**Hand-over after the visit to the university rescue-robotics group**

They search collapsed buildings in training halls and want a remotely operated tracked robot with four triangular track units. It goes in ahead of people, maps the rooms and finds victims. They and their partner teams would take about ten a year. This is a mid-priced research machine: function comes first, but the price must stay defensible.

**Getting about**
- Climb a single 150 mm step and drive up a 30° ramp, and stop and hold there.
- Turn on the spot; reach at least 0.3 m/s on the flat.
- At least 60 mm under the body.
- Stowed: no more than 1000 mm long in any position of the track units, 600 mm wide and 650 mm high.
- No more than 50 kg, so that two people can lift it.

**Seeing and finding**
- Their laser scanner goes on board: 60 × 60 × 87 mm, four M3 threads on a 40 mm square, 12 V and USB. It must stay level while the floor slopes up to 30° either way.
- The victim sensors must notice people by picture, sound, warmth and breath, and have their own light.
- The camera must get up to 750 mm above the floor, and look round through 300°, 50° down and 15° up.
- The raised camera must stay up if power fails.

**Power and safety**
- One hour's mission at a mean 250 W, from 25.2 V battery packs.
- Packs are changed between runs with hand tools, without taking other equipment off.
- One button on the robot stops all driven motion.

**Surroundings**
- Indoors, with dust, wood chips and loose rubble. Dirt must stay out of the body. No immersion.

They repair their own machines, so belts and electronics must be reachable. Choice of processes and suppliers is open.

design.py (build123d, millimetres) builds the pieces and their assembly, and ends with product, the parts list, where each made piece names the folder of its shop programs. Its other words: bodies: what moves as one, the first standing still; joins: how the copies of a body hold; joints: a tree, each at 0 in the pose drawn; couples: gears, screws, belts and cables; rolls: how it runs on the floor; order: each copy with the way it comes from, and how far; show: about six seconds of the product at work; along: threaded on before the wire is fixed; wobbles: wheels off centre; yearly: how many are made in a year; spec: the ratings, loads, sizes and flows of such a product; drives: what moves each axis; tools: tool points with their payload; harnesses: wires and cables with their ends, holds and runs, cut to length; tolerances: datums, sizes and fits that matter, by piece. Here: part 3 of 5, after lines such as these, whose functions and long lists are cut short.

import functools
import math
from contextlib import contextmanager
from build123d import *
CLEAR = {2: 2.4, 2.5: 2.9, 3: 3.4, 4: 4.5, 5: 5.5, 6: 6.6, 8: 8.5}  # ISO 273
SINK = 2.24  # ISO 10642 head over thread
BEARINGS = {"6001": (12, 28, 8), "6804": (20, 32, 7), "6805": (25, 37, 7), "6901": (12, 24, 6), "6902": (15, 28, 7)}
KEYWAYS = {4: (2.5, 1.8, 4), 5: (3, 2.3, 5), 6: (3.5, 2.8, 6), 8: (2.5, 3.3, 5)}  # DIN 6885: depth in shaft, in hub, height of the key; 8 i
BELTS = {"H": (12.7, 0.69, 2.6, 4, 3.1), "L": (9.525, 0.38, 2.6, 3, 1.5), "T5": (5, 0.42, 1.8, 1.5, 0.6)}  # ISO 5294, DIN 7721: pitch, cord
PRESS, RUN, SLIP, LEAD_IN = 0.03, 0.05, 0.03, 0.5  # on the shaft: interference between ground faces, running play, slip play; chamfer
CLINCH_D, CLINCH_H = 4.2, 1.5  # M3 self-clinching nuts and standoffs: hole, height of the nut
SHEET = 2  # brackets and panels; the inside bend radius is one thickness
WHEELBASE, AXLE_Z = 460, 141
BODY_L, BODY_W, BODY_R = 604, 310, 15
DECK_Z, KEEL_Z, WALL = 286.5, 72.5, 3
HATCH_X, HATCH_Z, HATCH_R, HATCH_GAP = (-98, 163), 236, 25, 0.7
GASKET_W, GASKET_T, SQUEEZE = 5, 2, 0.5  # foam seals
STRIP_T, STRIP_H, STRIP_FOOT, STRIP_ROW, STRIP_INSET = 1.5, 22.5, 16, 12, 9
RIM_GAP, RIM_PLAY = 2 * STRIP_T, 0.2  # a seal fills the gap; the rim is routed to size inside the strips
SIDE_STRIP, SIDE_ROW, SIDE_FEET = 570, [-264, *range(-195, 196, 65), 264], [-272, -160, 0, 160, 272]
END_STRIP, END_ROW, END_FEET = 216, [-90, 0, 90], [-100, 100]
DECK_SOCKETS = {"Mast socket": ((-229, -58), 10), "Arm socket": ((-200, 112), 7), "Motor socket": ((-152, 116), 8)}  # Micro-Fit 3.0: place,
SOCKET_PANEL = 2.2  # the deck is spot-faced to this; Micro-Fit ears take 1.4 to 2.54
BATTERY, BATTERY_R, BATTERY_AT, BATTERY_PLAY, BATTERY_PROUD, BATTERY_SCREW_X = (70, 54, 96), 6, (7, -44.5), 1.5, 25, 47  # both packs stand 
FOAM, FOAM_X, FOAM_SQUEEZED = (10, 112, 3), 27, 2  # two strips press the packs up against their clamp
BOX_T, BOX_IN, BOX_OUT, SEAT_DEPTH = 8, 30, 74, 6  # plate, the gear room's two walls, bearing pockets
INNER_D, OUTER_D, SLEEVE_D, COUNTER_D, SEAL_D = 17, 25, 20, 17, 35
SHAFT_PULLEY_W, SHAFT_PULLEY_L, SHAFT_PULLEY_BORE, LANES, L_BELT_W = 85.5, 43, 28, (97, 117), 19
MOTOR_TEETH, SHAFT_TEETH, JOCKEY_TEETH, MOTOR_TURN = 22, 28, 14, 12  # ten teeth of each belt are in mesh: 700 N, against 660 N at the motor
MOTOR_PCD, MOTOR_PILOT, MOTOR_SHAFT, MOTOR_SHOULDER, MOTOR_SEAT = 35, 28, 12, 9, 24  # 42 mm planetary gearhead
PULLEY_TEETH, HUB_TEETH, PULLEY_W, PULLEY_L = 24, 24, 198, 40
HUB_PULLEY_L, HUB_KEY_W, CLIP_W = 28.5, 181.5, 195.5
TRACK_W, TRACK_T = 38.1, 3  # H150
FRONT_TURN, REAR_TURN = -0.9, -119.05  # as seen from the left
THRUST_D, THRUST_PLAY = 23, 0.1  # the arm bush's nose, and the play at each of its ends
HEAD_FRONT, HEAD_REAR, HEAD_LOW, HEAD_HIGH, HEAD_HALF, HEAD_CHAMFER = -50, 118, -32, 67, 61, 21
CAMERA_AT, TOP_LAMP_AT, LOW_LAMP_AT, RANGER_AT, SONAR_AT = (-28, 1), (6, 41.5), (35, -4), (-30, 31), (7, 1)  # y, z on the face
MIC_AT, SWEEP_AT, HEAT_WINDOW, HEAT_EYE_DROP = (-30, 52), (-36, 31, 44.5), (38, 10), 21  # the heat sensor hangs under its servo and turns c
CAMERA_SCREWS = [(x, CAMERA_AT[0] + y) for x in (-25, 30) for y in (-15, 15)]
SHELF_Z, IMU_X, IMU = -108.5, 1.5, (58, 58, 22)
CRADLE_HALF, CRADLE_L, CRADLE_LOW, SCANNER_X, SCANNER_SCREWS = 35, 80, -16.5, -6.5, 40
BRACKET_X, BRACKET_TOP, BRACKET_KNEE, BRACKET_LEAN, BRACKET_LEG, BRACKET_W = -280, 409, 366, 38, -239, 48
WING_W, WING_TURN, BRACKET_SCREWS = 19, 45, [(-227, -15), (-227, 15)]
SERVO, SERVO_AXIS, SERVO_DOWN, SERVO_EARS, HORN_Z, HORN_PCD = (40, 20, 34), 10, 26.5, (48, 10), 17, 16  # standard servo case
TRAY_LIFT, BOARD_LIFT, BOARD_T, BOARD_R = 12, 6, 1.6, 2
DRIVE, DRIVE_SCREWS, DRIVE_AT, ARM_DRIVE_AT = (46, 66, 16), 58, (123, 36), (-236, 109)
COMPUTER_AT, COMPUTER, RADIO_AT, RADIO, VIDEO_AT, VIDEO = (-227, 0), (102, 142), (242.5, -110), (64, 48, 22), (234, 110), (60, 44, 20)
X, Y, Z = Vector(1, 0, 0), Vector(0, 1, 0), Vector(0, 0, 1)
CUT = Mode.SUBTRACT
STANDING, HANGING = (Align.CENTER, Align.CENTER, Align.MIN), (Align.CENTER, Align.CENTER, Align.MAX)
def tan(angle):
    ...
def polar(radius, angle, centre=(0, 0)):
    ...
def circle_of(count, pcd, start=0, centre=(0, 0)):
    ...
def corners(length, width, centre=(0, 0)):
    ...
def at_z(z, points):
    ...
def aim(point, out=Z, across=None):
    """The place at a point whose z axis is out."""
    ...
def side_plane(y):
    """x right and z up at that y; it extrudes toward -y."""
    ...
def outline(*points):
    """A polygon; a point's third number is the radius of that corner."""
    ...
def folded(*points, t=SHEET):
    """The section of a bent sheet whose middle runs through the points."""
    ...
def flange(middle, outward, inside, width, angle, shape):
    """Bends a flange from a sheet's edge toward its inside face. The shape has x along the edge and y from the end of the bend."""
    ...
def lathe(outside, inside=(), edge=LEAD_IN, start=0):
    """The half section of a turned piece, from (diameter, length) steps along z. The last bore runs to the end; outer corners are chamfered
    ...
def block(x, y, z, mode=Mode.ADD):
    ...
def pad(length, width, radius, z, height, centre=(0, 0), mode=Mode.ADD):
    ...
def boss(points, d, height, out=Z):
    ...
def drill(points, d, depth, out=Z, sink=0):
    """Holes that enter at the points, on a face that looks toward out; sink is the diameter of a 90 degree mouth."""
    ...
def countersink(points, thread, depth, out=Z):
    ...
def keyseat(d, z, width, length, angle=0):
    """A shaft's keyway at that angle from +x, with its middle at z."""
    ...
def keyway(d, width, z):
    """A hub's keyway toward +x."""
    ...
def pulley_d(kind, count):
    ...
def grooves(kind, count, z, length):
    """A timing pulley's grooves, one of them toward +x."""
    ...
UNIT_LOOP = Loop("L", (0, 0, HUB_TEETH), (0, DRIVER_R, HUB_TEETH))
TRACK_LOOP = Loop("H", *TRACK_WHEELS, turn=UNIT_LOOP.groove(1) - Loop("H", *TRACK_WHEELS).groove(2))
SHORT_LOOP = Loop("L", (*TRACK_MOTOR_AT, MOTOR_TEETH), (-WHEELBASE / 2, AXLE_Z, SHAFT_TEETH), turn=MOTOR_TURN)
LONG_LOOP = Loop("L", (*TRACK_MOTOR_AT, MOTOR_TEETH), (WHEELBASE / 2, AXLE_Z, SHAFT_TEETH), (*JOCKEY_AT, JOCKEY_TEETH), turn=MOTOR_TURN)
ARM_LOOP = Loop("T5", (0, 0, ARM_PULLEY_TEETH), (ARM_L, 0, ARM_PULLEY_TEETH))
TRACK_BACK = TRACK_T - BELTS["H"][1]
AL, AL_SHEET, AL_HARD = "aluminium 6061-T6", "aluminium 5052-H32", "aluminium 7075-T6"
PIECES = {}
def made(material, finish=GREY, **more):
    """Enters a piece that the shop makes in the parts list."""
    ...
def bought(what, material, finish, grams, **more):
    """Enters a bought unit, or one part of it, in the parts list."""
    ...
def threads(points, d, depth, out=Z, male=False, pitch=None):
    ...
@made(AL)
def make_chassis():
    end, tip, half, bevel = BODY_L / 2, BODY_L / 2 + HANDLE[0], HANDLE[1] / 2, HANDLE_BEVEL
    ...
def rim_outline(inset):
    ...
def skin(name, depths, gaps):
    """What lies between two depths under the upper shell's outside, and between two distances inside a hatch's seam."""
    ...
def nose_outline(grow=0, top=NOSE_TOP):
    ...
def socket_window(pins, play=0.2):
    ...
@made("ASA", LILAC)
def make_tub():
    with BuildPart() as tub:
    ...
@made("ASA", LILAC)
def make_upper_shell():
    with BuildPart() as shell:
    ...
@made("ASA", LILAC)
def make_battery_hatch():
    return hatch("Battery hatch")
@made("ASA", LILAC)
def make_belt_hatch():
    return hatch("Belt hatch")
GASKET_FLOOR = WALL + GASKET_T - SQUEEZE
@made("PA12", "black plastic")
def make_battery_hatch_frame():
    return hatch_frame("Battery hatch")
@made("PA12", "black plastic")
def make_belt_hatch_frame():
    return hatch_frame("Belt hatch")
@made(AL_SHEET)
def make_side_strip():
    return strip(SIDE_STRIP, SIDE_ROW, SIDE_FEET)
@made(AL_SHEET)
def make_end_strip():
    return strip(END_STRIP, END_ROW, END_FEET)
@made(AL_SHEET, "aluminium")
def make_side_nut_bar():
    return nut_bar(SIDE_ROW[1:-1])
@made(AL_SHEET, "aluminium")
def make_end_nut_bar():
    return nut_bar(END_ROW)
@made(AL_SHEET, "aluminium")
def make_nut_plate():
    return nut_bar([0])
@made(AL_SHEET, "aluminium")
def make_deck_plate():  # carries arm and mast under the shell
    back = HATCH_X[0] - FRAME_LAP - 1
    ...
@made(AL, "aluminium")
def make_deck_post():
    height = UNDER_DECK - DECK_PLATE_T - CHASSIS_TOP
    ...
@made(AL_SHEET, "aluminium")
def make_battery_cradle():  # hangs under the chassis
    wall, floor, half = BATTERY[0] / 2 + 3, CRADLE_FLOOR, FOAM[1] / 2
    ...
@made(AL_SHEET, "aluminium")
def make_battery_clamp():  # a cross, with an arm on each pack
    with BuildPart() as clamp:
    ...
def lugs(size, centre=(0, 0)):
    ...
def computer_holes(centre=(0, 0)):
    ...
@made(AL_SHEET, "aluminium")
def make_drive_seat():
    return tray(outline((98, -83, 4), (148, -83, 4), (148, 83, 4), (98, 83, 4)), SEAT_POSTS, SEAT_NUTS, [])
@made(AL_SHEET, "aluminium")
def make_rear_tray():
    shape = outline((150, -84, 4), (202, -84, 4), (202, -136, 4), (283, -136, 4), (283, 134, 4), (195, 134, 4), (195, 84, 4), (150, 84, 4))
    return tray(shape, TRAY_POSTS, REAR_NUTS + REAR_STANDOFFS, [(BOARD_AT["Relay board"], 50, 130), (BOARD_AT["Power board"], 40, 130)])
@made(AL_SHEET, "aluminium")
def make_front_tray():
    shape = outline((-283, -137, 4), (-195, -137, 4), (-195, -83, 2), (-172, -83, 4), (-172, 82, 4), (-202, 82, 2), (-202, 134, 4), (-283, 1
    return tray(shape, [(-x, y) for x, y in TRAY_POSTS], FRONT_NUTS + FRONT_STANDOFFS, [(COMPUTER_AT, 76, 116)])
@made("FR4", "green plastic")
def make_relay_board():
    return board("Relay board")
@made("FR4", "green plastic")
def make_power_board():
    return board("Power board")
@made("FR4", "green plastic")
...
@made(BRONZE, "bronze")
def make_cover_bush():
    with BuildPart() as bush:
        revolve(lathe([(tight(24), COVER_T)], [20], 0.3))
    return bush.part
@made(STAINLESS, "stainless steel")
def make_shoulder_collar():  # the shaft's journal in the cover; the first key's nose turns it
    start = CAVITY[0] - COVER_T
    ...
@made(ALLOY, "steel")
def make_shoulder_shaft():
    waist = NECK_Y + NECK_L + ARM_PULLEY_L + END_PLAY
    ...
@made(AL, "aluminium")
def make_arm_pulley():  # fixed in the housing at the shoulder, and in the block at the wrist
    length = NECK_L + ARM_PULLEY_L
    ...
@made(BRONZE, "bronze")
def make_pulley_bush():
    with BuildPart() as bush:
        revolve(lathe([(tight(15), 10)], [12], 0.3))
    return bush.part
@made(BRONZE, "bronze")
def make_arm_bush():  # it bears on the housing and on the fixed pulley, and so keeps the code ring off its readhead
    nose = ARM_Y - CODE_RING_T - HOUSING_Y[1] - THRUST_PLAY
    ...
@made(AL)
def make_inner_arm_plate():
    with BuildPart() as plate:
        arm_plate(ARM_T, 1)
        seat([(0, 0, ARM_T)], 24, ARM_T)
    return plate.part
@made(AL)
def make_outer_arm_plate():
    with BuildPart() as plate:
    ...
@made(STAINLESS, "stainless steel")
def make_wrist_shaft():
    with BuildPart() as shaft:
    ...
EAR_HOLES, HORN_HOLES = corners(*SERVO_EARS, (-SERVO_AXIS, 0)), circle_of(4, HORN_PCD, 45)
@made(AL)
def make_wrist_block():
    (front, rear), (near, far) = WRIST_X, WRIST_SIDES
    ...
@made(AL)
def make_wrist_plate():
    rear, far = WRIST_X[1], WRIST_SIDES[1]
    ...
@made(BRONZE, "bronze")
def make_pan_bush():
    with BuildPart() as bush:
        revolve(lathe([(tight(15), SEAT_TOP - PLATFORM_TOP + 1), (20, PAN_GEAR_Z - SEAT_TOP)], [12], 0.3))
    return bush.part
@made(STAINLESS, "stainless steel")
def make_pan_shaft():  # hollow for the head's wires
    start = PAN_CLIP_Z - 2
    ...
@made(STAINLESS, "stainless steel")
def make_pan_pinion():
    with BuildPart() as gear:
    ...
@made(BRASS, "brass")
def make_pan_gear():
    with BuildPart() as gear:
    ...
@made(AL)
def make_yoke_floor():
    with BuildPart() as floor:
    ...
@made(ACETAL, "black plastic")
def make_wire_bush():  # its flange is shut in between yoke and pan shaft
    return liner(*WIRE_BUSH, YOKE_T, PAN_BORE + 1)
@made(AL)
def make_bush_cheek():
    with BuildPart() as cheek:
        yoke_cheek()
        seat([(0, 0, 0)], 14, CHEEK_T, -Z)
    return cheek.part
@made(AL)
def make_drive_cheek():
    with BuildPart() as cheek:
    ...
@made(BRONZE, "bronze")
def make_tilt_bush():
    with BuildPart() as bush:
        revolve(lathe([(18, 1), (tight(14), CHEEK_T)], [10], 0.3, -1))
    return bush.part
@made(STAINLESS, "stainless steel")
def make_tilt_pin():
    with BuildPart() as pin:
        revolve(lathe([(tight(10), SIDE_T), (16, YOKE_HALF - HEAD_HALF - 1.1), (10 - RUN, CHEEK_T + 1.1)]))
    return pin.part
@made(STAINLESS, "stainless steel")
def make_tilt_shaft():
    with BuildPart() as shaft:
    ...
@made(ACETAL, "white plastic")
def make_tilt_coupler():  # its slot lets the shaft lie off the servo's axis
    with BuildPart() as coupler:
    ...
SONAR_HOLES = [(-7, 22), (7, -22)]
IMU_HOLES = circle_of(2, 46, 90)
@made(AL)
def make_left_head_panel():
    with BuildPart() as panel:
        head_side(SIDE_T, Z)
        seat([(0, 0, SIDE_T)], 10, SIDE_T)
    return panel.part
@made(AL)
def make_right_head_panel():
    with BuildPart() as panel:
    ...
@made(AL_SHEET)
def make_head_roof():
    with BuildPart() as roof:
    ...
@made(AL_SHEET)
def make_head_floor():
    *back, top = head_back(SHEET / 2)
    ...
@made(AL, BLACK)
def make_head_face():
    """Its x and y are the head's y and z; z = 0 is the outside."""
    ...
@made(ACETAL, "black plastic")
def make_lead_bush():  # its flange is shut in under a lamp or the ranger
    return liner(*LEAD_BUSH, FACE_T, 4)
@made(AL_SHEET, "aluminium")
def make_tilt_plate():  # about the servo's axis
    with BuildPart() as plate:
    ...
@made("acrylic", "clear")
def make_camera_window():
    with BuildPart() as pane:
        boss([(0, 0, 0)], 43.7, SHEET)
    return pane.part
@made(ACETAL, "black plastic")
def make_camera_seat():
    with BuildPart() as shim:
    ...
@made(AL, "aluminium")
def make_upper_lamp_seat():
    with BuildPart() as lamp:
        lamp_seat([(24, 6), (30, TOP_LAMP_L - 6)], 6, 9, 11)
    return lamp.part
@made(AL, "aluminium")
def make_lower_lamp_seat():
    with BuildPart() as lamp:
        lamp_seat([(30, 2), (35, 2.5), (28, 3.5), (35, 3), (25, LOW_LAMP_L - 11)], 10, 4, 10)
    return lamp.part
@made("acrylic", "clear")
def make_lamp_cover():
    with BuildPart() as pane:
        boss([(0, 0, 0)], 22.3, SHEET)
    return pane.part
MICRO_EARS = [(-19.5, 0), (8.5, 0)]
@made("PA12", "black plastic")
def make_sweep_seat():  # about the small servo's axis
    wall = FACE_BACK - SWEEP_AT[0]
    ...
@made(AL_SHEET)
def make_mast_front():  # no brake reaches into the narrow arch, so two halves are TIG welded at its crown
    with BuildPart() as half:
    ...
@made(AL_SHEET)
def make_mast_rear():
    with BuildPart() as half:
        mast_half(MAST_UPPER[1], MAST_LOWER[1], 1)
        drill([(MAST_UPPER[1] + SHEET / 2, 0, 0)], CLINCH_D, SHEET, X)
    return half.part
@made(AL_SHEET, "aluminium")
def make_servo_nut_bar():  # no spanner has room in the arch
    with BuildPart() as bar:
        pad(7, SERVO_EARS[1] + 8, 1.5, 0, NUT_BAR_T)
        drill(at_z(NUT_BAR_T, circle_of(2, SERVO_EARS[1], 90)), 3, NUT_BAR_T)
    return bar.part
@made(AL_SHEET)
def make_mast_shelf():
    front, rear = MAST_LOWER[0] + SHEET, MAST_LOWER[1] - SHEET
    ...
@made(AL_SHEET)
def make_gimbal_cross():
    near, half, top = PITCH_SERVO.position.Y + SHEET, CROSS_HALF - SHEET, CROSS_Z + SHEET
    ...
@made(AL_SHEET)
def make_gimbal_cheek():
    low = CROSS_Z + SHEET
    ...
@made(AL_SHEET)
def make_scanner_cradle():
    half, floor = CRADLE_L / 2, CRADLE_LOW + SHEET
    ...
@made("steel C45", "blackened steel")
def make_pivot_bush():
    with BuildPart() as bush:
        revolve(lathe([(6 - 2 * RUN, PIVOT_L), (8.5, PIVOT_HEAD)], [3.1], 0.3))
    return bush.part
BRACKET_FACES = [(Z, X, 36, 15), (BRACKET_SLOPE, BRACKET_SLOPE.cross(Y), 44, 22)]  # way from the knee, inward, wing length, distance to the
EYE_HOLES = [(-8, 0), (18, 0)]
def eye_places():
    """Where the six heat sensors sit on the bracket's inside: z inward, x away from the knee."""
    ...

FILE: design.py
@made(AL_SHEET, "aluminium")
def make_sensor_bracket():
    hip, foot = BRACKET_KNEE - (BRACKET_LEG - BRACKET_X) / tan(BRACKET_LEAN), DECK_Z + SHEET / 2
    with BuildPart() as bracket:
        extrude(Plane.XZ * folded((BRACKET_X + 46, BRACKET_TOP), (BRACKET_X, BRACKET_TOP), (BRACKET_X, BRACKET_KNEE), (BRACKET_LEG, hip), (BRACKET_LEG, foot), (BRACKET_LEG + 20, foot)), BRACKET_W / 2, both=True)
        for along, inward, length, _ in BRACKET_FACES:
            for outward in (-Y, Y):
                way = outward.cross(inward).dot(along)
                shape = outline((-way * length / 2, 0), (way * length / 2, 0), (way * length / 2, WING_W, 1), (way * (4 - length / 2), WING_W, 1))
                flange(Vector(BRACKET_X, 0, BRACKET_KNEE) + inward * (SHEET / 2) + along * (2 + length / 2) + outward * (BRACKET_W / 2), outward, inward, length, WING_TURN, shape)
        for place in eye_places():
            with Locations(place):
                drill([(0, 0, 0)], 10, SHEET)
                drill(at_z(0, EYE_HOLES), CLEAR[2], SHEET)
        drill(at_z(DECK_Z + SHEET, BRACKET_SCREWS), CLEAR[4], SHEET)
    return bracket.part


# ================================================================ Standard parts

SCREW_KINDS = {"Cap": "ISO4762", "Button": "ISO7380", "Countersunk": "ISO10642", "Hexagon": "ISO4017", "Pan": "ISO7045", "Set": "ISO4026"}
CAP_HEADS = {2.5: (4.5, 2), 3: (5.5, 2.5), 4: (7, 3), 5: (8.5, 4)}  # diameter, key
SMALL_KEYS = {2: 1.3, 2.5: 1.5, 3: 2, 4: 2.5, 5: 3, 6: 4, 8: 5}


def hexagon(flats, z, height, mode=Mode.ADD):
    extrude(Pos(0, 0, z) * outline(*circle_of(6, flats / math.cos(math.pi / 6))), height, mode=mode)


def solid_of_turning(*points):
    revolve(Plane.XZ * outline(*points))


def make_screw(kind, d, length):
    r, key = d / 2, SMALL_KEYS[d]
    if kind == "Cap":
        head, key = [(r, 0), (CAP_HEADS[d][0] / 2, 0), (CAP_HEADS[d][0] / 2, d)], CAP_HEADS[d][1]
    elif kind == "Button":
        rim = min(0.95 * d, 0.875 * d + 0.4 * (d < 6))
        head = [(r, 0), (rim, 0), (rim, 0.1 * d), (0.75 * rim, 0.38 * d), (0.42 * d, 0.55 * d)]
    elif kind == "Pan":
        head = [(r, 0), (d, 0), (d, 0.36 * d), (0.6 * d, 0.8 * d)]
    elif kind == "Countersunk":
        head = [(r, r - SINK * r), (SINK * r, 0)]
    else:
        head, key = [(r, 0)], r
    with BuildPart() as screw:
        solid_of_turning((0, -length), (0.77 * r, -length), (r, 0.12 * d - length), *head, (0, head[-1][1]))
        hexagon(key, head[-1][1], -0.42 * d, CUT)
    return screw.part


def make_bolt(d, length, flats, height):
    with BuildPart() as bolt:
        revolve(lathe([(d, length + 1)], start=-length))
        hexagon(flats, 0, height)
    return bolt.part


def make_nut(d, flats, height):
    with BuildPart() as nut:
        hexagon(flats, 0, height)
        drill([(0, 0, height)], d, height)
    return nut.part


def make_lock_nut():
    with BuildPart() as nut:
        hexagon(5.5, 0, 2.4)
        solid_of_turning((0, 2.4), (2.6, 2.4), (2.2, 4), (0, 4))
        drill([(0, 0, 4)], 3, 4)
    return nut.part


def make_clinch_nut():
    with BuildPart() as nut:
        revolve(lathe([(CLINCH_D, 0.9), (6.3, CLINCH_H)], [3], 0, -0.9))
    return nut.part


def make_tapping_screw():
    with BuildPart() as screw:
        solid_of_turning((0, -6.5), (0.2, -6.5), (1.1, -4.74), (1.1, 0), (2.1, 0), (2.1, 1.06), (1.4, 1.83), (0, 1.83))
        hexagon(1.3, 1.83, -0.8, CUT)
    return screw.part


CHARGE_TAGS = {"tags": ("solder", (0, 0, -13), -Z, X)}


def make_charge_socket():
    with BuildPart() as jack:
        revolve(lathe([(6.5, 5), (8, 8), (10, 2)], [(0, 4), 5.6], 0, -13))
        boss([(0, 0, -9)], 2, 9)
    return jack.part


@bought("self-adhesive EPDM foam tape 10 x 3, 112 long", "foam", "black rubber", 0.5)
def make_foam_strip():
    with BuildPart() as tape:
        Box(*FOAM, align=STANDING)
    return tape.part


@bought("self-adhesive EPDM foam tape 10 x 2 with a slippery skin, 250 long", "foam", "black rubber", 0.7)
def make_pack_buffer():  # round each pack: it takes up the play in the chassis's window
    with BuildPart() as band:
        pad(BATTERY[0] + 2 * GASKET_T, BATTERY[1] + 2 * GASKET_T, BATTERY_R + GASKET_T, 0, FOAM[0])
        pad(*BATTERY[:2], BATTERY_R, 0, FOAM[0], mode=CUT)
    return band.part


def hatch_gasket(name):
    with BuildPart() as tape:
        add(skin(name, (WALL - SQUEEZE, GASKET_FLOOR), (HATCH_GAP, HATCH_GAP + GASKET_W)))
    return tape.part


@bought("self-adhesive closed-cell EPDM foam tape 5 x 2, 910 long", "foam", "black rubber", 1.4)
def make_battery_hatch_gasket():
    return hatch_gasket("Battery hatch")


@bought("self-adhesive closed-cell EPDM foam tape 5 x 2, 670 long", "foam", "black rubber", 1)
def make_belt_hatch_gasket():
    return hatch_gasket("Belt hatch")


@bought("self-adhesive closed-cell EPDM foam strip 3 x 3.5, 1780 long", "foam", "black rubber", 3)
def make_rim_seal():  # all round under a shell's rim, and over the strips' feet
    with BuildPart() as seal:
        extrude(rim_outline(RIM_PLAY) - rim_outline(RIM_PLAY + WALL), RIM_GAP + SQUEEZE)
        Box(SIDE_STRIP, BODY_W, STRIP_T, align=STANDING, mode=CUT)
        Box(BODY_L, END_STRIP, STRIP_T, align=STANDING, mode=CUT)
    return seal.part


NOSE_SEAL_W = 8


@bought("self-adhesive closed-cell EPDM foam tape 8 x 2, 175 long", "foam", "black rubber", 0.4)
def make_nose_seal():  # round a bearing block, in the tub's notch and against the side strip
    with BuildPart() as seal:
        extrude(nose_outline(GASKET_T) - nose_outline(), NOSE_SEAL_W)
    return seal.part


@bought("push-in rubber blanking plug for a 9 mm hole", "rubber", "black rubber", 0.3)
def make_blanking_plug():
    return make_dowel(9.3, WALL)


@bought("pull dowel ISO 8735 5 x 20, with M3 thread", "steel", "steel", 2.7)
def make_pull_dowel():
    with BuildPart() as pin:
        revolve(lathe([(5, 20)], [(2.5, 8), 0], 0.4))
    return pin.part


def make_insert():
    with BuildPart() as insert:
        revolve(lathe([(4, 4)], [3], 0, -4))
    return insert.part


def make_ring(bore, outside, height, edge=0):
    with BuildPart() as ring:
        revolve(lathe([(outside, height)], [bore], edge))
    return ring.part


def make_bearing_ring(size, outer):
    bore, outside, width = BEARINGS[size]
    shoulder = bore + 0.32 * (outside - bore)
    return make_ring(shoulder + 0.3, outside, width, 0.3) if outer else make_ring(bore, shoulder, width, 0.3)


def make_dowel(d, length):
    with BuildPart() as pin:
        revolve(lathe([(d, length)], edge=0.4))
    return pin.part


def make_key(width, length):
    with BuildPart() as key:
        pad(length, width, width / 2, 0, KEYWAYS[width][2])
    return key.part


def make_standoff(d, length, stud):
    with BuildPart() as post:
        hexagon(2 * d - 0.5, 0, length)
        drill([(0, 0, length)], d, min(length - 1, 6) if stud else length)
        if stud:
            boss([(0, 0, 0)], d, stud, -Z)
    return post.part


def circlip(groove, width, lug, thickness):
    with BuildPart() as ring:
        with BuildSketch():
            with Locations((0, 0.2 * width)):
                Circle(groove / 2 + 0.8 * width)
            Rectangle(2.8 * lug, groove, align=(Align.CENTER, Align.MAX))
            Circle(groove / 2 + lug, mode=Mode.INTERSECT)
            Circle(groove / 2, mode=CUT)
            Rectangle(0.9 * lug, groove, align=(Align.CENTER, Align.MAX), mode=CUT)
            with Locations(*[(way * 0.93 * lug, -math.sqrt((groove / 2 + lug / 2) ** 2 - lug**2)) for way in (-1, 1)]):
                Circle(0.22 * lug, mode=CUT)
        extrude(amount=thickness)
    return ring.part


@bought("shaft circlip DIN 471 25 x 1.2, groove 23.9 x 1.3", "spring steel", "blackened spring steel", 1.8)
def make_large_circlip():
    return circlip(23.9, 3, 4.4, 1.2)


@bought("shaft circlip DIN 471 12 x 1, groove 11.5 x 1.1", "spring steel", "blackened spring steel", 0.5)
def make_small_circlip():
    return circlip(11.5, 1.8, 3.3, 1)


@bought("rotary shaft seal 25 x 35 x 7, type A, nbr", "rubber NBR", "black rubber", 7)
def make_shaft_seal():
    with BuildPart() as seal:
        solid_of_turning((14, 0), (17.5, 0), (17.5, 7), (16.2, 7), (16.2, 2), (14.8, 2), (14.6, 6.6), (13.8, 6.6), (12.5, 5), (13.8, 2))
    return seal.part


def grommet(hole, bore, panel, outside):
    with BuildPart() as ring:
        boss([(0, 0, 0), (0, 0, -panel - 2)], outside, 2)
        fillet(ring.edges(), 0.8)
        boss([(0, 0, -panel)], hole, panel)
        drill([(0, 0, 2)], bore, panel + 4)
        fillet(ring.edges().filter_by(GeomType.CIRCLE).filter_by(lambda edge: abs(edge.radius - bore / 2) < 0.01), 0.4)
    return ring.part


def deck_socket(name):
    pins = DECK_SOCKETS[name][1]
    end = 1.5 * pins + 2
    with BuildPart() as housing:
        extrude(Pos(0, 0, -10) * socket_window(pins, 0), 17)
        pad(12, 2 * end + 5, 1, 0, 1.5)
        pad(7.3, 3 * pins + 1.3, 0.3, 7, -6, mode=CUT)
        for way in (-1, 1):  # sprung ears
            extrude(Plane.YZ * outline((way * end, -9), (way * (end + 0.7), -SOCKET_PANEL), (way * end, -SOCKET_PANEL)), 2, both=True)
    return housing.part


@bought("Micro-Fit 3.0 panel-mount housing with ears, 2 x 10", "pa6", "black plastic", 4)
def make_mast_socket():
    return deck_socket("Mast socket")


@bought("Micro-Fit 3.0 panel-mount housing with ears, 2 x 7", "pa6", "black plastic", 3)
def make_arm_socket():
    return deck_socket("Arm socket")


@bought("Micro-Fit 3.0 panel-mount housing with ears, 2 x 8", "pa6", "black plastic", 3)
def make_motor_socket():
    return deck_socket("Motor socket")


TIE_MOUNT_H = 3.2


@bought("self-adhesive cable tie mount 12 x 12", "pa6", "black plastic", 0.3)
def make_tie_mount():
    with BuildPart() as mount:
        pad(12, 12, 1, 0, 1)
        pad(7, 5, 0.5, 0, TIE_MOUNT_H)
        block((-1.6, 1.6), (-3, 3), (1, TIE_MOUNT_H - 1), CUT)
    return mount.part


@bought("rubber grommet for a 12 mm hole, 12 x 8, 2 mm panel", "rubber", "black rubber", 0.95, flexible=True)
def make_head_grommet():
    return grommet(12, 8, SHEET, 16)


@bought("rubber vent grommet for a 14 mm hole, 14 x 6, 2 mm panel", "rubber", "grey rubber", 1.4, flexible=True)
def make_vent_grommet():
    return grommet(14, 6, SHEET, 18)


@bought("rubber buffer 20 x 45 with an M6 x 12 stud", "rubber", "black rubber", 24, threads=threads([(0, 0, 0)], 6, 12, male=True))
def make_arm_rest():
    with BuildPart() as buffer:
        revolve(lathe([(6, 12), (20, 45)], start=-12))
    return buffer.part


def belt(loop, width, back, tooth):
    """A timing belt in place; tooth is half its tip, half its root and its height."""
    land, (tip, root, height) = -BELTS[loop.kind][1], tooth
    shape = [(-root, land + 0.1), (-tip, land - height), (tip, land - height), (root, land + 0.1)]
    with BuildPart() as band:
        extrude(loop.face(back), width / 2, both=True)
        inside = outline(*(loop.at(loop.first_tooth() + k * loop.length / loop.teeth + along, out)[0] for k in range(loop.teeth) for along, out in shape))
        extrude(inside, width, both=True, mode=CUT)
    return band.part


H_TOOTH, L_TOOTH, T5_TOOTH = (2.2, 3.05, 2.3), (1.6, 2.3, 1.9), (0.9, 1.2, 1.2)  # ISO 5296, DIN 7721


@bought("timing belt 420 H 150, 38.1 wide, endless, 1066.8 long, 84 teeth, weldable polyurethane with steel cords", "TPU", "#333333 rubber", 175, flexible=True)
def make_track_belt():
    return belt(TRACK_LOOP, TRACK_W, TRACK_BACK, H_TOOTH)


@bought("timing belt 210 L 075, 19 wide, endless, 533.4 long, 56 teeth, grey polyurethane with steel cords", "polyurethane rubber", "grey rubber", 35, flexible=True)
def make_triangle_belt():
    return belt(UNIT_LOOP, L_BELT_W, 2.4, L_TOOTH)

@bought("timing belt 240 L 075, 19 wide, endless, 609.6 long, 64 teeth, polyurethane with steel cords", "polyurethane rubber", "black rubber", 40, flexible=True)
def make_short_belt():
    return belt(SHORT_LOOP, L_BELT_W, 1.3, L_TOOTH)


@bought("timing belt 345 L 075, 19 wide, endless, 876.3 long, 92 teeth, polyurethane with steel cords", "polyurethane rubber", "black rubber", 58, flexible=True)
def make_long_belt():
    return belt(LONG_LOOP, L_BELT_W, 1.3, L_TOOTH)


@bought("timing belt T5, 10 wide, endless, 850 long, 170 teeth, polyurethane with steel cords", "polyurethane rubber", "black rubber", 20, flexible=True)
def make_arm_belt():
    return belt(ARM_LOOP, 10, 0.6, T5_TOOTH)


def flanged_pulley(count, bore, hub, length, holes):
    d = pulley_d("L", count)
    rim = (round(d + 7), 1)
    with BuildPart() as pulley:
        revolve(lathe([(hub, length - 23), rim, (d, 21), rim], [bore], 0.3))
        drill(at_z(0, holes), 14, length, -Z)
        grooves("L", count, length - 22, 21)
        keyway(bore, OUTER_KEY[0], (0, length))
    return pulley.part


@bought("timing pulley L 075, 28 teeth, flanged, bore 28 H7, keyway 8", "aluminium 6061", "aluminium", 260)
def make_shaft_pulley():
    return flanged_pulley(SHAFT_TEETH, SHAFT_PULLEY_BORE, 42, SHAFT_PULLEY_L, circle_of(9, 59, 20))


@bought("timing pulley L 075, 24 teeth, flanged, bore 25, keyway 8", "aluminium 6061", "aluminium", 130)
def make_hub_pulley():
    return flanged_pulley(HUB_TEETH, OUTER_D, 28.5, HUB_PULLEY_L, circle_of(8, 49, 22.5))


# ================================================================ Motors, sensors and electronics as sold

PLUGS = {"JST GH": (1.25, 1.2, 4.2, 3), "JST PH": (2, 1.8, 4.5, 4.5), "JST XH": (2.5, 2.3, 5.7, 5), "XT30": (0, 10.2, 5.2, 6), "MR30": (0, 11.7, 5.5, 6), "XT60": (0, 15.5, 8.2, 8), "U.FL": (0, 2, 2, 1.2)}  # pitch, ends, width, height


def sockets(table):
    """A unit's sockets: plug, the middle of the mouth, the way out and the way of the row."""
    for plug, mouth, out, row in table.values():
        family, _, pins = plug.rpartition(" ") if " " in plug else (plug, "", 0)
        if family in PLUGS:
            pitch, ends, width, height = PLUGS[family]
            with Locations(aim(mouth, out, row)):
                Box(pitch * int(pins) + ends + 1.6, width + 1.6, height + 0.5, align=HANGING)
                Box(pitch * int(pins) + ends + 0.4, width + 0.4, height, align=HANGING, mode=CUT)
                if family == "XT60":
                    boss(at_z(-height, circle_of(2, 7.2)), 3.5, height - 0.5)


MAIN_MOTOR = "brushless planetary gear motor 42 mm, 24 V 200 W, 156:1, 15 N m, with 500-line encoder and 0.14 N m spring-applied brake"
MAIN_MOTOR_LEADS = {"phases": ("lead", (-15, 0, -128), -X, Y), "feedback": ("lead", (-26, 0, -144), -X, Y)}


def encoder(z, length):
    pad(40, 29, 5.5, z, -length, (-5.5, 0))
    pad(41, 30, 6, z - 1, 2 - length, (-5.5, 0))  # the cover, between base and lid


@bought(MAIN_MOTOR, "steel", "black paint", 800, threads=threads(at_z(0, circle_of(4, MOTOR_PCD, 45)), 4, 10))
def make_main_motor():
    with BuildPart() as motor:
        revolve(lathe([(30, 64), (42, 70), (MOTOR_PILOT - SLIP, 2)], [(0, 124), 15.2], start=-134))
        encoder(-134, 19)
        boss([(0, 0, -153)], 28, 14, -Z)  # brake
        drill(at_z(0, circle_of(4, MOTOR_PCD, 45)), 4, 10)
    return motor.part


@bought(MAIN_MOTOR, "steel", "steel", 45, threads=threads([(0, 0, MOTOR_SHOULDER + MOTOR_SEAT)], 4, 10))
def make_main_motor_shaft():
    with BuildPart() as shaft:
        revolve(lathe([(15, 10 + MOTOR_SHOULDER), (MOTOR_SHAFT, MOTOR_SEAT)], edge=0.3, start=-10))
        keyseat(MOTOR_SHAFT, MOTOR_SHOULDER + MOTOR_SEAT / 2, 4, 20)
        drill([(0, 0, MOTOR_SHOULDER + MOTOR_SEAT)], 4, 10)
    return shaft.part


ARM_MOTOR = "brushless planetary gear motor 32 mm, 24 V 40 W, 51:1, 1.7 N m, with 500-line encoder"
ARM_MOTOR_LEADS = {"phases": ("lead", (-15, 0, -64), -X, Y), "feedback": ("lead", (-26, 0, -81), -X, Y)}


@bought(ARM_MOTOR, "steel", "black paint", 370, threads=threads(at_z(0, circle_of(4, 26, 45)), 3, 6))
def make_arm_motor():
    with BuildPart() as motor:
        revolve(lathe([(26, 3), (30, 42), (32, 26.5), (16 - SLIP, 2)], [(0, 65.5), 6.2], start=-71.5))
        encoder(-71.5, 18.5)
        block((13, 15.2), (-7, 7), (-68.5, -67))  # terminal cover
        drill(at_z(0, circle_of(4, 26, 45)), 3, 6)
    return motor.part


@bought(ARM_MOTOR, "steel", "steel", 5)
def make_arm_motor_shaft():
    with BuildPart() as shaft:
        revolve(lathe([(6 - SLIP, 23)], edge=0.3, start=-6))
        block((2.5, 4), (-3, 3), (5, 17), CUT)
    return shaft.part


READER_LEAD = {"lead": ("lead", (*polar(CODE_RING_D / 2, -45), -READER_T / 2), (X - Y).normalized(), (X + Y).normalized())}


@bought("readhead of an absolute magnetic ring encoder, 39 mm, 14 bit, 5 V, PWM output, with lead", "FR4", "black plastic", 8)
def make_encoder_readhead():
    with BuildPart() as head:
        revolve(lathe([(CODE_RING_D, READER_T)], [THRUST_D + 0.5], 0.3, -READER_T))
        countersink(at_z(-READER_T, READER_SCREWS), 2.5, READER_T, -Z)
    return head.part


@bought("magnetic code ring 28 x 39 x 2 for an absolute encoder", "stainless steel", "dark grey paint", 7)
def make_code_ring():
    return make_ring(28, CODE_RING_D, CODE_RING_T)


BIG_SERVO = "hobby servo standard 65 g, digital, metal gears, 7.4 V, 2.9 N m, with disc horn"
SERVO_LEAD = {"lead": ("lead", (SERVO_AXIS, 0, 4 - SERVO_DOWN), X, Y)}


@bought(BIG_SERVO, "pa6, glass-filled", "#6f747c plastic", 60)
def make_servo():
    length, width, height = SERVO
    top = height - SERVO_DOWN
    with BuildPart() as case:
        pad(length, width, 1.5, -SERVO_DOWN, height, (-SERVO_AXIS, 0))
        pad(54, width - 1, 2, 0, 2.5, (-SERVO_AXIS, 0))
        extrude(Plane.XZ * outline((-36.5, 2.5), (16.5, 2.5), (10, top), (-30, top)), 0.75, both=True)  # ribs on the ears
        pad(29, width - 2, 8, top, 2.5, (-5.5, 0))
        boss([(0, 0, top)], 14, 4.2)
        drill([(0, 0, top + 4.2)], 6.1, 8)
        drill(at_z(2.5, EAR_HOLES), CLEAR[3], 2.5)
    return case.part


@bought(BIG_SERVO, "aluminium", "aluminium", 5, threads=threads(at_z(HORN_Z, HORN_HOLES), 2.5, 2.5))
def make_servo_horn():
    with BuildPart() as horn:
        revolve(lathe([(6, 8.3), (9, 2.5), (24, 2.5)], edge=0.3, start=HORN_Z - 13.3))
        drill(at_z(HORN_Z, HORN_HOLES), 2.5, 2.5)
    return horn.part


SMALL_SERVO = "hobby servo micro 13 g, metal gears, 7.4 V, 0.18 N m, with horn"
MICRO_LEAD, MICRO_HORN_Z, MICRO_HOLES = {"lead": ("lead", (-17, 0, -15), -X, Y)}, 14, [(-7.5, 0), (-12, 0)]


@bought(SMALL_SERVO, "pa6", "black plastic", 12)
def make_sweep_servo():
    with BuildPart() as case:
        pad(23, 12, 1, -18, 24, (-5.5, 0))
        pad(32.5, 12, 1, 0, 2, (-5.5, 0))
        boss([(0, 0, 6)], 11.5, 4)
        drill([(0, 0, 10)], 4.9, 6)
        drill(at_z(2, MICRO_EARS), CLEAR[2], 2)
    return case.part


@bought(SMALL_SERVO, "aluminium", "aluminium", 1, threads=threads(at_z(MICRO_HORN_Z, MICRO_HOLES), 2, 2.5))
def make_sweep_horn():
    with BuildPart() as horn:
        boss([(0, 0, 4)], 4.8, MICRO_HORN_Z - 4)
        pad(19, 7, 3.5, MICRO_HORN_Z, -2.5, (-6, 0))
        drill(at_z(MICRO_HORN_Z, MICRO_HOLES), 2, 2.5)
    return horn.part


HEAT_LEAD = {"lead": ("lead", (-4.5, 0, 8), -X, Y)}


@bought("infrared thermometer module, I2C, 5 V, 5 degree field, with lead", "pa6", "dark grey plastic", 4)
def make_heat_sensor():
    eye = HEAT_EYE_DROP - MICRO_HORN_Z
    with BuildPart() as sensor:
        pad(15, 7, 2, 0, 1.5, (-7.5, 0))
        pad(9, 10, 1, 0, 12.5)
        boss([(4.5, 0, eye)], 9, 2, X)
        drill([(6.5, 0, eye)], 5, 0.5, X)  # lens
        drill(at_z(1.5, MICRO_HOLES), 2.2, 1.5)
    return sensor.part


EYE_SOCKETS = {"bus": ("JST GH 4", (9, 0, 11.1), Z, X)}


@bought("thermopile array module 8 x 1, I2C, 5 V, 31 x 18, with M2 posts", "FR4", "#12a012 plastic", 5, threads=threads(at_z(0, EYE_HOLES), 2, 5, -Z))
def make_thermopile():
    with BuildPart() as module:
        pad(31, 18, 0.5, 6, BOARD_T, (5, 0))
        boss(at_z(0, EYE_HOLES), 4.5, 6)
        drill(at_z(0, EYE_HOLES), 2, 5, -Z)
    return module.part


@bought(PIECES["Thermopile"]["bought"], "steel", "#303030 paint", 2)
def make_thermopile_parts():
    top = 6 + BOARD_T
    with BuildPart() as parts:
        pad(22, 16, 0.5, top, 0.3, (6, 0))
        with Locations(*[(x, y, top) for x in range(-4, 18, 2) for y in (-7, 7)]):
            Box(0.6, 0.6, 5, align=STANDING)
        sockets(EYE_SOCKETS)
    return parts.part


@bought(PIECES["Thermopile"]["bought"], "steel", "steel", 1)
def make_thermopile_eye():
    with BuildPart() as can:
        revolve(lathe([(9, 8.5)], [(5, 1), 0], start=-2.5))
    return can.part


SCANNER = "laser scanner 270 deg, 30 m, 40 Hz, 12 V 8 W, USB, 60 x 60 x 87, with leads"
SCANNER_CAP = Pos(1, 0)
SCANNER_LEADS = {"power": ("lead", (40, -8, 9), X, Y), "usb": ("lead", (40, 8, 9), X, Y)}


@bought(SCANNER, "aluminium", "#70767e paint", 150, threads=threads(at_z(0, corners(SCANNER_SCREWS, SCANNER_SCREWS)), 3, 6, -Z))
def make_scanner_body():
    octagon = lambda half, cut: outline(*[(x * a, y * b) for x, y in ((1, 1), (-1, 1), (-1, -1), (1, -1)) for a, b in ((half, half - cut), (half - cut, half))[:: x * y]])
    with BuildPart() as body:
        pad(60, 60, 3, 0, 17)
        extrude(Pos(0, 0, 17) * octagon(28.7, 8), 1)  # the seam between base and housing
        extrude(Pos(0, 0, 18) * octagon(29.5, 8), 20)
        chamfer(body.edges().group_by(Axis.Z)[-1], 1.5)
        revolve(lathe([(45, 4)], edge=1.5, start=38))
        extrude(Pos(0, 0, 36) * outline((22.5, -9), (29, -16), (29, 16), (22.5, 9)), 34)  # rear pillar
        extrude(SCANNER_CAP * Pos(0, 0, 70) * octagon(27, 12), 18.5)
        for angle in range(0, 360, 45):  # a recess in each facet of the cap; the wide ones take the lights
            half, reach = (6.5, 30) if angle % 90 else (14, 27)
            recess = side_plane(reach) * outline((-half, 71, 5), (half, 71, 5), (half, 87.5, 5), (-half, 87.5, 5))
            extrude(SCANNER_CAP * Rot(0, 0, angle) * recess, 1, both=True, mode=CUT)
        for d, length in ((8, 4), (7, 10)):  # glands
            boss([(30, y, z) for _, (_, y, z), _, _ in SCANNER_LEADS.values()], d, length, X)
        drill(at_z(0, corners(SCANNER_SCREWS, SCANNER_SCREWS)), 3, 6, -Z)
    return body.part


@bought(SCANNER, "PC", "#48484a plastic", 56)
def make_scanner_window():
    with BuildPart() as cone:
        solid_of_turning((0, 42), (21, 42), (18, 70), (0, 70))
    return cone.part


@bought(SCANNER, "PC", "#d49a62 plastic", 2)
def make_scanner_light():
    with BuildPart() as lens:
        extrude(side_plane(-26) * outline((-13.5, 71.5, 4.5), (13.5, 71.5, 4.5), (13.5, 82.5), (-13.5, 82.5)), 1)
        extrude(Plane.YZ * outline((-27, 75), (-28.2, 76.5), (-28.2, 81.5), (-27, 82.5)), 13, both=True)  # its ridge
    return lens.part


IMU_SOCKETS = {"data": ("JST GH 4", (IMU[0] / 2 + 0.3, 14, 11), X, Y)}


def inertial_unit():
    with BuildPart() as box:
        pad(*IMU[:2], 4, 0, 4)
        pad(IMU[0] - 3, IMU[1] - 3, 8, 4, 1.5)  # the seam between base and lid
        pad(IMU[0] - 0.6, IMU[1] - 0.6, 9, 5.5, IMU[2] - 5.5)
        fillet(box.edges().group_by(Axis.Z)[-1], 2)
        drill(at_z(4, corners(IMU[0], 36)), 4, 4)  # locating notches
        sockets(IMU_SOCKETS)
        drill(at_z(0, IMU_HOLES), 3, 6, -Z)
    return box.part


@bought("inertial measurement unit with compass, 5 V, serial, 58 x 58 x 22", "ABS", "#c85a08 plastic", 50, threads=threads(at_z(0, IMU_HOLES), 3, 6, -Z))
def make_body_inertial_unit():
    return inertial_unit()


@bought("attitude sensor, 5 V, serial, 58 x 58 x 22", "ABS", "#2c2c2c plastic", 50, threads=threads(at_z(0, IMU_HOLES), 3, 6, -Z))
def make_head_inertial_unit():
    return inertial_unit()


CAMERA_LOW = HEAD_LOW + SHEET + 6
CAMERA_SOCKETS = {"video": ("JST GH 6", (46.5, CAMERA_AT[0], 18), X, Y)}


@bought("block zoom camera 18x, 12 V 3 W, composite video", "steel", "#202020 paint", 230, threads=threads(at_z(CAMERA_LOW, CAMERA_SCREWS), 2.5, 6, -Z))
def make_zoom_camera():
    y, z = CAMERA_AT
    with BuildPart() as camera:
        block((-34, 46), (y - 23, y + 23), (CAMERA_LOW, CAMERA_LOW + 55))
        boss([(-34, y, z)], 40, 8, -X)
        drill([(-42, y, z)], 28, 4, -X, 35)
        sockets(CAMERA_SOCKETS)
        drill(at_z(CAMERA_LOW, CAMERA_SCREWS), 2.5, 6, -Z)
    return camera.part


LAMP_LEAD = {"lead": ("lead", (0, 0, 0), -Z, X)}


@bought("LED lamp module 12 V 1 W, 20 mm, with collimator and leads", "aluminium", "white plastic", 5)
def make_lamp():
    with BuildPart() as lamp:
        solid_of_turning((0, 0), (10, 0), (10, 2), (4, 2), (9.8, 12), (9.8, 14), (0, 14))
    return lamp.part


RANGER_LEAD = {"lead": ("lead", (0, 0, 0), -Z, X)}


@bought("infrared distance sensor 10 to 80 cm, 5 V, with lead", "ABS", "#2c2c2c plastic", 4)
def make_infrared_ranger():
    with BuildPart() as ranger:
        pad(44.5, 7.5, 3.75, 0, 1.5)
        pad(29.5, 13, 0.5, 0, 13.5)
        drill(at_z(13.5, circle_of(2, 19)), 7, 1)
        drill(at_z(1.5, circle_of(2, 37)), CLEAR[2.5], 1.5)
    return ranger.part


SONAR_SOCKETS = {"bus": ("JST GH 4", (-1, 18, BOARD_T + 3.5), Z, Y)}


@bought("ultrasonic ranger, I2C, 5 V, two 16 mm transducers", "FR4", "aluminium", 10)
def make_sonar():
    with BuildPart() as sonar:
        pad(19, 49, 1, 0, BOARD_T)
        boss(at_z(0, circle_of(2, 23, 90)), 16, 14, -Z)
        drill(at_z(-14, circle_of(2, 23, 90)), 13, 1, -Z)
        drill(at_z(BOARD_T, SONAR_HOLES), CLEAR[2.5], BOARD_T)
        sockets(SONAR_SOCKETS)
    return sonar.part


MIC_LEAD = {"lead": ("lead", (0, 0, 4.5), Z, X)}


@bought("electret microphone 9.7 x 4.5, with leads", "aluminium", "aluminium", 1)
def make_microphone():
    return make_dowel(9.6, 4.5)


CO2_SOCKETS = {"data": ("JST GH 3", (0, 0, 17.5), Z, Y)}


@bought("infrared CO2 sensor module, 5 V, analogue output", "ABS", "gold", 15, threads=threads(at_z(0, circle_of(2, 40, 90)), 2.5, 5, -Z))
def make_gas_sensor():
    with BuildPart() as sensor:
        pad(24, 46, 2, 0, 5)
        pad(20, 32, 4, 5, 9)
        sockets(CO2_SOCKETS)
        drill(at_z(5, circle_of(2, 40, 90)), 2.5, 5)
    return sensor.part


HOME_L = 45
HOME_LEAD = {"lead": ("lead", (0, 0, 0), -Z, X)}


@bought("inductive proximity sensor M8 x 1, 45 long, 2 mm, 5 to 30 V, with lead", "stainless steel", "stainless steel", 15, threads=threads([(0, 0, HOME_L)], 8, HOME_L, male=True, pitch=1))
def make_home_sensor():
    return make_dowel(8, HOME_L)


BATTERY_SOCKETS = {"out": ("XT60", (22, 8, BATTERY[2] + 0.5), Z, Y)}


@bought("lithium-ion battery pack 7S2P 25.2 V 7 Ah 30 A, with protection board, thermistor and pull strap", "ABS", "#24458c plastic", 850)
def make_battery():
    with BuildPart() as pack:
        pad(*BATTERY[:2], BATTERY_R, 0, BATTERY[2])
        fillet(pack.edges().group_by(Axis.Z)[0], 2)
        top = BATTERY[2]
        extrude(Plane.YZ.offset(-26) * folded((-18, top - 1), (-18, top + 22), (18, top + 22), (18, top - 1), t=1.2), 16)  # a loop for two fingers
        sockets(BATTERY_SOCKETS)
    return pack.part


DRIVE_TOP = DRIVE[2] + 0.5
DRIVE_SOCKETS = {"power": ("XT30", (14, -14, DRIVE_TOP), Z, Y), "can": ("JST GH 3", (14, 14, DRIVE_TOP), Z, Y), "can2": ("JST GH 3", (14, 3, DRIVE_TOP), Z, Y), "home": ("JST GH 3", (1, 0, DRIVE_TOP), Z, Y), "phases": ("MR30", (-14, -13, DRIVE_TOP), Z, Y), "feedback": ("JST GH 11", (-14, 12, DRIVE_TOP), Z, Y)}


@bought("brushless servo drive 24 V, 10 A, 20 A peak, CANopen, with Hall, encoder and home or PWM position inputs and a brake output", "aluminium", "#303848 paint", 70)
def make_servo_drive():
    with BuildPart() as drive:
        pad(*DRIVE[:2], 3, 0, 3)
        pad(DRIVE[0], DRIVE[1] - 17, 2, 3, DRIVE[2] - 3)
        sockets(DRIVE_SOCKETS)
        drill(at_z(3, circle_of(2, DRIVE_SCREWS, 90)), CLEAR[3], 3)
    return drive.part


COMPUTER_SOCKETS = {"power": ("JST XH 2", (42, -40, 13), Z, Y), "can": ("JST GH 3", (42, -22, 11), Z, Y), "can2": ("JST GH 3", (42, -8, 11), Z, Y), "lan": ("JST GH 4", (42, 46, 11), Z, Y), "usb": ("JST PH 4", (26, -58, 12.5), Z, Y)}


@bought("industrial single-board computer 12 V 15 W, with flash disk, heat sink and PC/104 CAN card", "FR4", "#1f5c34 plastic", 380)
def make_computer():
    with BuildPart() as computer:
        pad(*COMPUTER, 2, BOARD_LIFT, BOARD_T)
        boss(at_z(0, computer_holes()), 6.5, BOARD_LIFT)
        drill(at_z(BOARD_LIFT + BOARD_T, computer_holes()), CLEAR[3], BOARD_LIFT + BOARD_T)
        block((-42, 10), (-61, 30), (BOARD_LIFT, 30))  # card stack
        for y in range(35, 62, 5):
            block((-38, 30), (y, y + 1.5), (BOARD_LIFT, 26))
        sockets(COMPUTER_SOCKETS)
    return computer.part


def lugged_box(size, table):
    with BuildPart() as box:
        pad(*size[:2], 3, 0, size[2])
        pad(size[0] + 17, 12, 3, 0, 3)
        drill(at_z(3, lugs(size)), CLEAR[3], 3)
        sockets(table)
    return box.part

RADIO_SOCKETS = {"power": ("JST XH 2", (16, 16, RADIO[2] + 0.5), Z, X), "lan1": ("JST GH 4", (-25, 17, RADIO[2] + 0.5), Z, X), "lan2": ("JST GH 4", (0, 17, RADIO[2] + 0.5), Z, X), "aerial": ("U.FL", (-12, -14, RADIO[2] + 1.5), Z, Y)}
VIDEO_SOCKETS = {"power": ("JST XH 2", (18, -13, VIDEO[2] + 0.5), Z, X), "lan": ("JST GH 4", (-20, -13, VIDEO[2] + 0.5), Z, X), "video": ("JST GH 4", (0, -13, VIDEO[2] + 0.5), Z, X)}


@bought("wireless access point 5 GHz with Ethernet switch, 12 V 6 W", "aluminium", "grey paint", 130)
def make_access_point():
    return lugged_box(RADIO, RADIO_SOCKETS)


@bought("network video and audio encoder, differential video and balanced line inputs, 12 V 4 W", "aluminium", "dark grey paint", 80)
def make_video_encoder():
    return lugged_box(VIDEO, VIDEO_SOCKETS)


BULKHEAD, BULKHEAD_LEAD = "SMA bulkhead jack with nut and 1.13 mm coax lead", {"lead": ("lead", (0, 0, -8), -Z, X)}


@bought(BULKHEAD, "brass", "gold", 4, threads=threads([(0, 0, 11)], 6.35, 11, male=True, pitch=0.706))
def make_antenna_jack():
    with BuildPart() as jack:
        revolve(lathe([(3, 8), (6.35, 11)], edge=0.3, start=-8))
        hexagon(8, 0, -2)
    return jack.part


@bought(BULKHEAD, "brass", "gold", 0.5, threads=threads([(0, 0, 2)], 6.35, 2, pitch=0.706))
def make_antenna_nut():
    return make_nut(6.35, 8, 2)


@bought("swivel whip antenna 5 GHz, SMA", "ABS", "#383838 plastic", 12, threads=threads([(0, 0, 0)], 6.35, 6, -Z, pitch=0.706))
def make_antenna():
    with BuildPart() as whip:
        revolve(lathe([(9, 17), (8, 7)], [(6.35, 6), 0]))
        rod = aim((-4.5, 0, 23), Vector(1, 0, tan(5)).normalized(), Y)
        revolve(rod * (Plane.XZ * outline((0, 0), (4.8, 0, 1), (4.8, 20), (4.4, 20.5), (3.8, 87, 3.5), (0, 87))), rod.z_axis)
    return whip.part


STOP, MAIN_SWITCH = "short-bodied emergency stop switch, 16 mm, 30 mm mushroom, latching, 1 NC with solder tags", "latching push switch 16 mm, 36 V 10 A"
SWITCH_TAGS = {"tags": ("solder", (0, 0, -24), -Z, X)}


def panel_switch(*head):
    with BuildPart() as switch:
        revolve(lathe([(14, 14), (16, 10), *head], edge=1.5, start=-24))
    return switch.part


@bought(STOP, "pa6", "red plastic", 16, threads=threads([(0, 0, 0)], 16, 9, male=True, pitch=1))
def make_stop_button():
    return panel_switch((20, 5), (12, 8), (30, 12))


@bought(MAIN_SWITCH, "stainless steel", "stainless steel", 14, threads=threads([(0, 0, 0)], 16, 9, male=True, pitch=1))
def make_main_switch():
    return panel_switch((19, 2), (12, 2))


@bought("panel nut M16 x 1", "brass", "steel", 3, threads=threads([(0, 0, 3)], 16, 3, pitch=1))
def make_panel_nut():
    return make_nut(16, 19, 3)


# ================================================================ Putting it together, in order

PLACES, BODIES, JOINS, JOINTS, COUPLES, DRIVES, BENCH = {}, {"frame": []}, [], [], [], [], [[]]
FRAME = "frame"


def way_of(place, local=Z):
    return (place * Pos(local)).position - place.position


def numbers(vector):
    return [round(v, 5) for v in vector]


def place_of(copy):
    piece, _, number = copy.rpartition("-")
    return PLACES[piece][int(number) - 1]


def copy_of(piece, body, place):
    PLACES.setdefault(piece, []).append(place)
    name = f"{piece}-{len(PLACES[piece])}"
    BODIES.setdefault(body, []).append(name)
    return name


def step(copies, way, travel=60, **how):
    BENCH[-1].append({"put": copies, **({"from": numbers(way), "travel": travel} if BENCH[-1] and not {"in_place", "path"} & set(how) else {}), **how})


def fit(piece, body, place, way=Z, travel=60, join=None, **how):
    """Puts one copy in; way is where it comes from, in its own coordinates, and join is (kind, other copy)."""
    name = copy_of(piece, body, place)
    step([name], way_of(place, way), travel, **how)
    if join:
        JOINS.append([name, join[1], join[0]])
    return name


def fit_all(piece, body, place, points, out=Z, way=1, travel=25, side=None):
    names = [copy_of(piece, body, place * aim(p, out)) for p in points]
    step(names, way_of(place, side or out) * way, travel)
    return names


def fit_unit(parts, way=Z, travel=60):
    """The parts of one bought unit go in together."""
    names = [copy_of(*part) for part in parts]
    step(names, way_of(parts[0][2], way), travel)
    return names


@contextmanager
def aside(name, way, travel=100, **how):
    """What is fitted inside is built on the bench first, and then goes in as one."""
    BENCH.append([])
    yield
    steps = BENCH.pop()
    BENCH[-1].append({"group": name, "steps": steps})
    step(["@" + name], way, travel, **how)


def standard(name, what, **more):
    PIECES.setdefault(name, {"bought": what, **more})
    return name


def screws(kind, d, length, body, place, points, out=Z):  # all that go into metal get medium thread locker, which is not listed as a join
    return fit_all(standard(f"{kind} screw M{d}x{length}", f"{SCREW_KINDS[kind]} M{d}x{length}", finish="zinc steel"), body, place, points, out, travel=length + 2)


def clinch(sheet, body, place, points, out=Z):
    press(*((name, sheet) for name in fit_all(standard("Clinch nut", "CLINCH M3"), body, place, points, out, travel=10)))


def bolt_servo(body, case, way=1):
    """Four screws through the ears and a sheet, into lock nuts; way is the side of the heads."""
    head, nut = (2.5, -SHEET)[::way]
    screws("Button", 3, 10, body, case, at_z(head, EAR_HOLES), Z * way)
    fit_all(standard("Lock nut", "ISO10511 M3"), body, case, at_z(nut, EAR_HOLES), Z * -way, travel=6)


def bearing(size, place, way, inner, outer):
    """inner and outer: each ring's body. Gives the two rings."""
    return fit_unit([(standard(f"Bearing {size} {ring} ring", f"BEARING {size}"), body, place) for ring, body in (("inner", inner), ("outer", outer))], way, 30)


def press(*pairs):
    JOINS.extend([a, b, "press"] for a, b in pairs)


def key(width, length, body, shaft, d, z, **how):
    height = KEYWAYS[width][2]
    name = standard(f"Key {width}x{height}x{length}", f"parallel key DIN6885 A {width} x {height} x {length}, steel C45", material="steel C45", finish="steel", grams=round(width * height * length * 0.0074, 1))
    return fit(name, body, shaft * aim((d / 2 - KEYWAYS[width][0], 0, z), X, Z), travel=width, **how)


def dowels(host, place, points, out):
    """Pressed half way into the host."""
    press(*((name, host) for name in fit_all(standard("Dowel 4x12", "ISO2338 4x12"), FRAME, place * Pos(out * -6), points, out, travel=15)))


def standoffs(d, length, stud, body, place, points, out=Z):
    tapped = threads([(0, 0, length)], d, min(length - 1, 6) if stud else length) + (threads([(0, 0, 0)], d, stud, male=True) if stud else [])
    what = f"male-female hexagon standoff M{d} x {length} + {stud}, brass" if stud else f"hexagon standoff M{d} x {length}, brass"
    return fit_all(standard(f"Standoff M{d}x{length}", what, material="brass", finish="brass", grams=round(0.018 * d * d * length + 0.05 * stud, 1), threads=tapped), body, place, points, out)


def hinge(name, on, place, axis, **more):
    JOINTS.append({"name": name, "type": "hinge", "on": on, "moves": name, "at": numbers(place.position), "axis": numbers(axis), **more})


def couple(follows, drive, between, **how):
    COUPLES.append({"follows": follows, "drive": drive, "between": between, **how})


def drive(joint, by, rated, peak, speed, **more):
    DRIVES.append({"joint": joint, "by": by, "rated": rated, "peak": peak, "speed": speed, **more})


def up(z):
    return Pos(0, 0, z)


def turned(angle):
    return Rot(0, 0, angle)


FLIP, HERE = Rot(180, 0, 0), Location()
SIDES = {"left": HERE, "right": turned(180)}  # the right half of the drive is the left half, turned round
AXLES = {"front": (-WHEELBASE / 2, FRONT_TURN, "right", "left"), "rear": (WHEELBASE / 2, REAR_TURN, "left", "right")}  # x, pose, sides of the long and the short gearbox


def corner(axle, side):
    """A corner's place, and the angle of its driver corner there."""
    x, pose = AXLES[axle][:2]
    way = 1 if side == "left" else -1
    return aim((x, 0, AXLE_Z), -Y * way, X * way), 90 + pose * way


def meshed(angle, teeth, bearing_to, mate):
    """The angle of a gear that meshes with one whose tooth stands at angle."""
    return bearing_to + 180 + 180 / mate - (angle - bearing_to) * teeth / mate


def fit_main_motor(rotor, place, angle, piece, span):
    """A gearmotor on its plate, with the gear or pulley that it turns; span is from its flange to the plate that takes the outer bearing."""
    shaft = place * turned(angle)
    motor = fit_unit([("Main motor", FRAME, place), ("Main motor shaft", rotor, shaft)], -Z)
    screws("Countersunk", 4, 16, FRAME, place, at_z(BOX_T, circle_of(4, MOTOR_PCD, 45)))
    key(4, 20, rotor, shaft, MOTOR_SHAFT, MOTOR_SHOULDER + MOTOR_SEAT / 2)
    with aside(f"{rotor} wheel", way_of(place)):  # the bearing is pressed on at the bench, not against the gearhead
        wheel = fit(piece, rotor, shaft * up(MOTOR_SHOULDER))
        press((bearing("6804", place * up(span - 1), Z, rotor, FRAME)[0], wheel))
    fit("Shaft end disc", rotor, shaft * up(MOTOR_SHOULDER + PINION_L))
    screws("Countersunk", 4, 12, rotor, shaft, [(0, 0, MOTOR_SHOULDER + PINION_L + 3.5)])
    hinge(rotor, FRAME, place, Y)
    return motor, wheel


def sleeve_angle(loop, unit):
    """The angle of an outer shaft at which both its pulleys meet their belts' teeth."""
    return min((loop.groove(1) + 360 * k / SHAFT_TEETH for k in range(SHAFT_TEETH // 4)), key=lambda angle: abs(math.remainder(angle - unit, 360 / HUB_TEETH)))


SHAFT_PULLEYS, OUTER_SHAFTS, BLOCKS, MOTORS, LID_TIES = {}, {}, {}, {}, {}
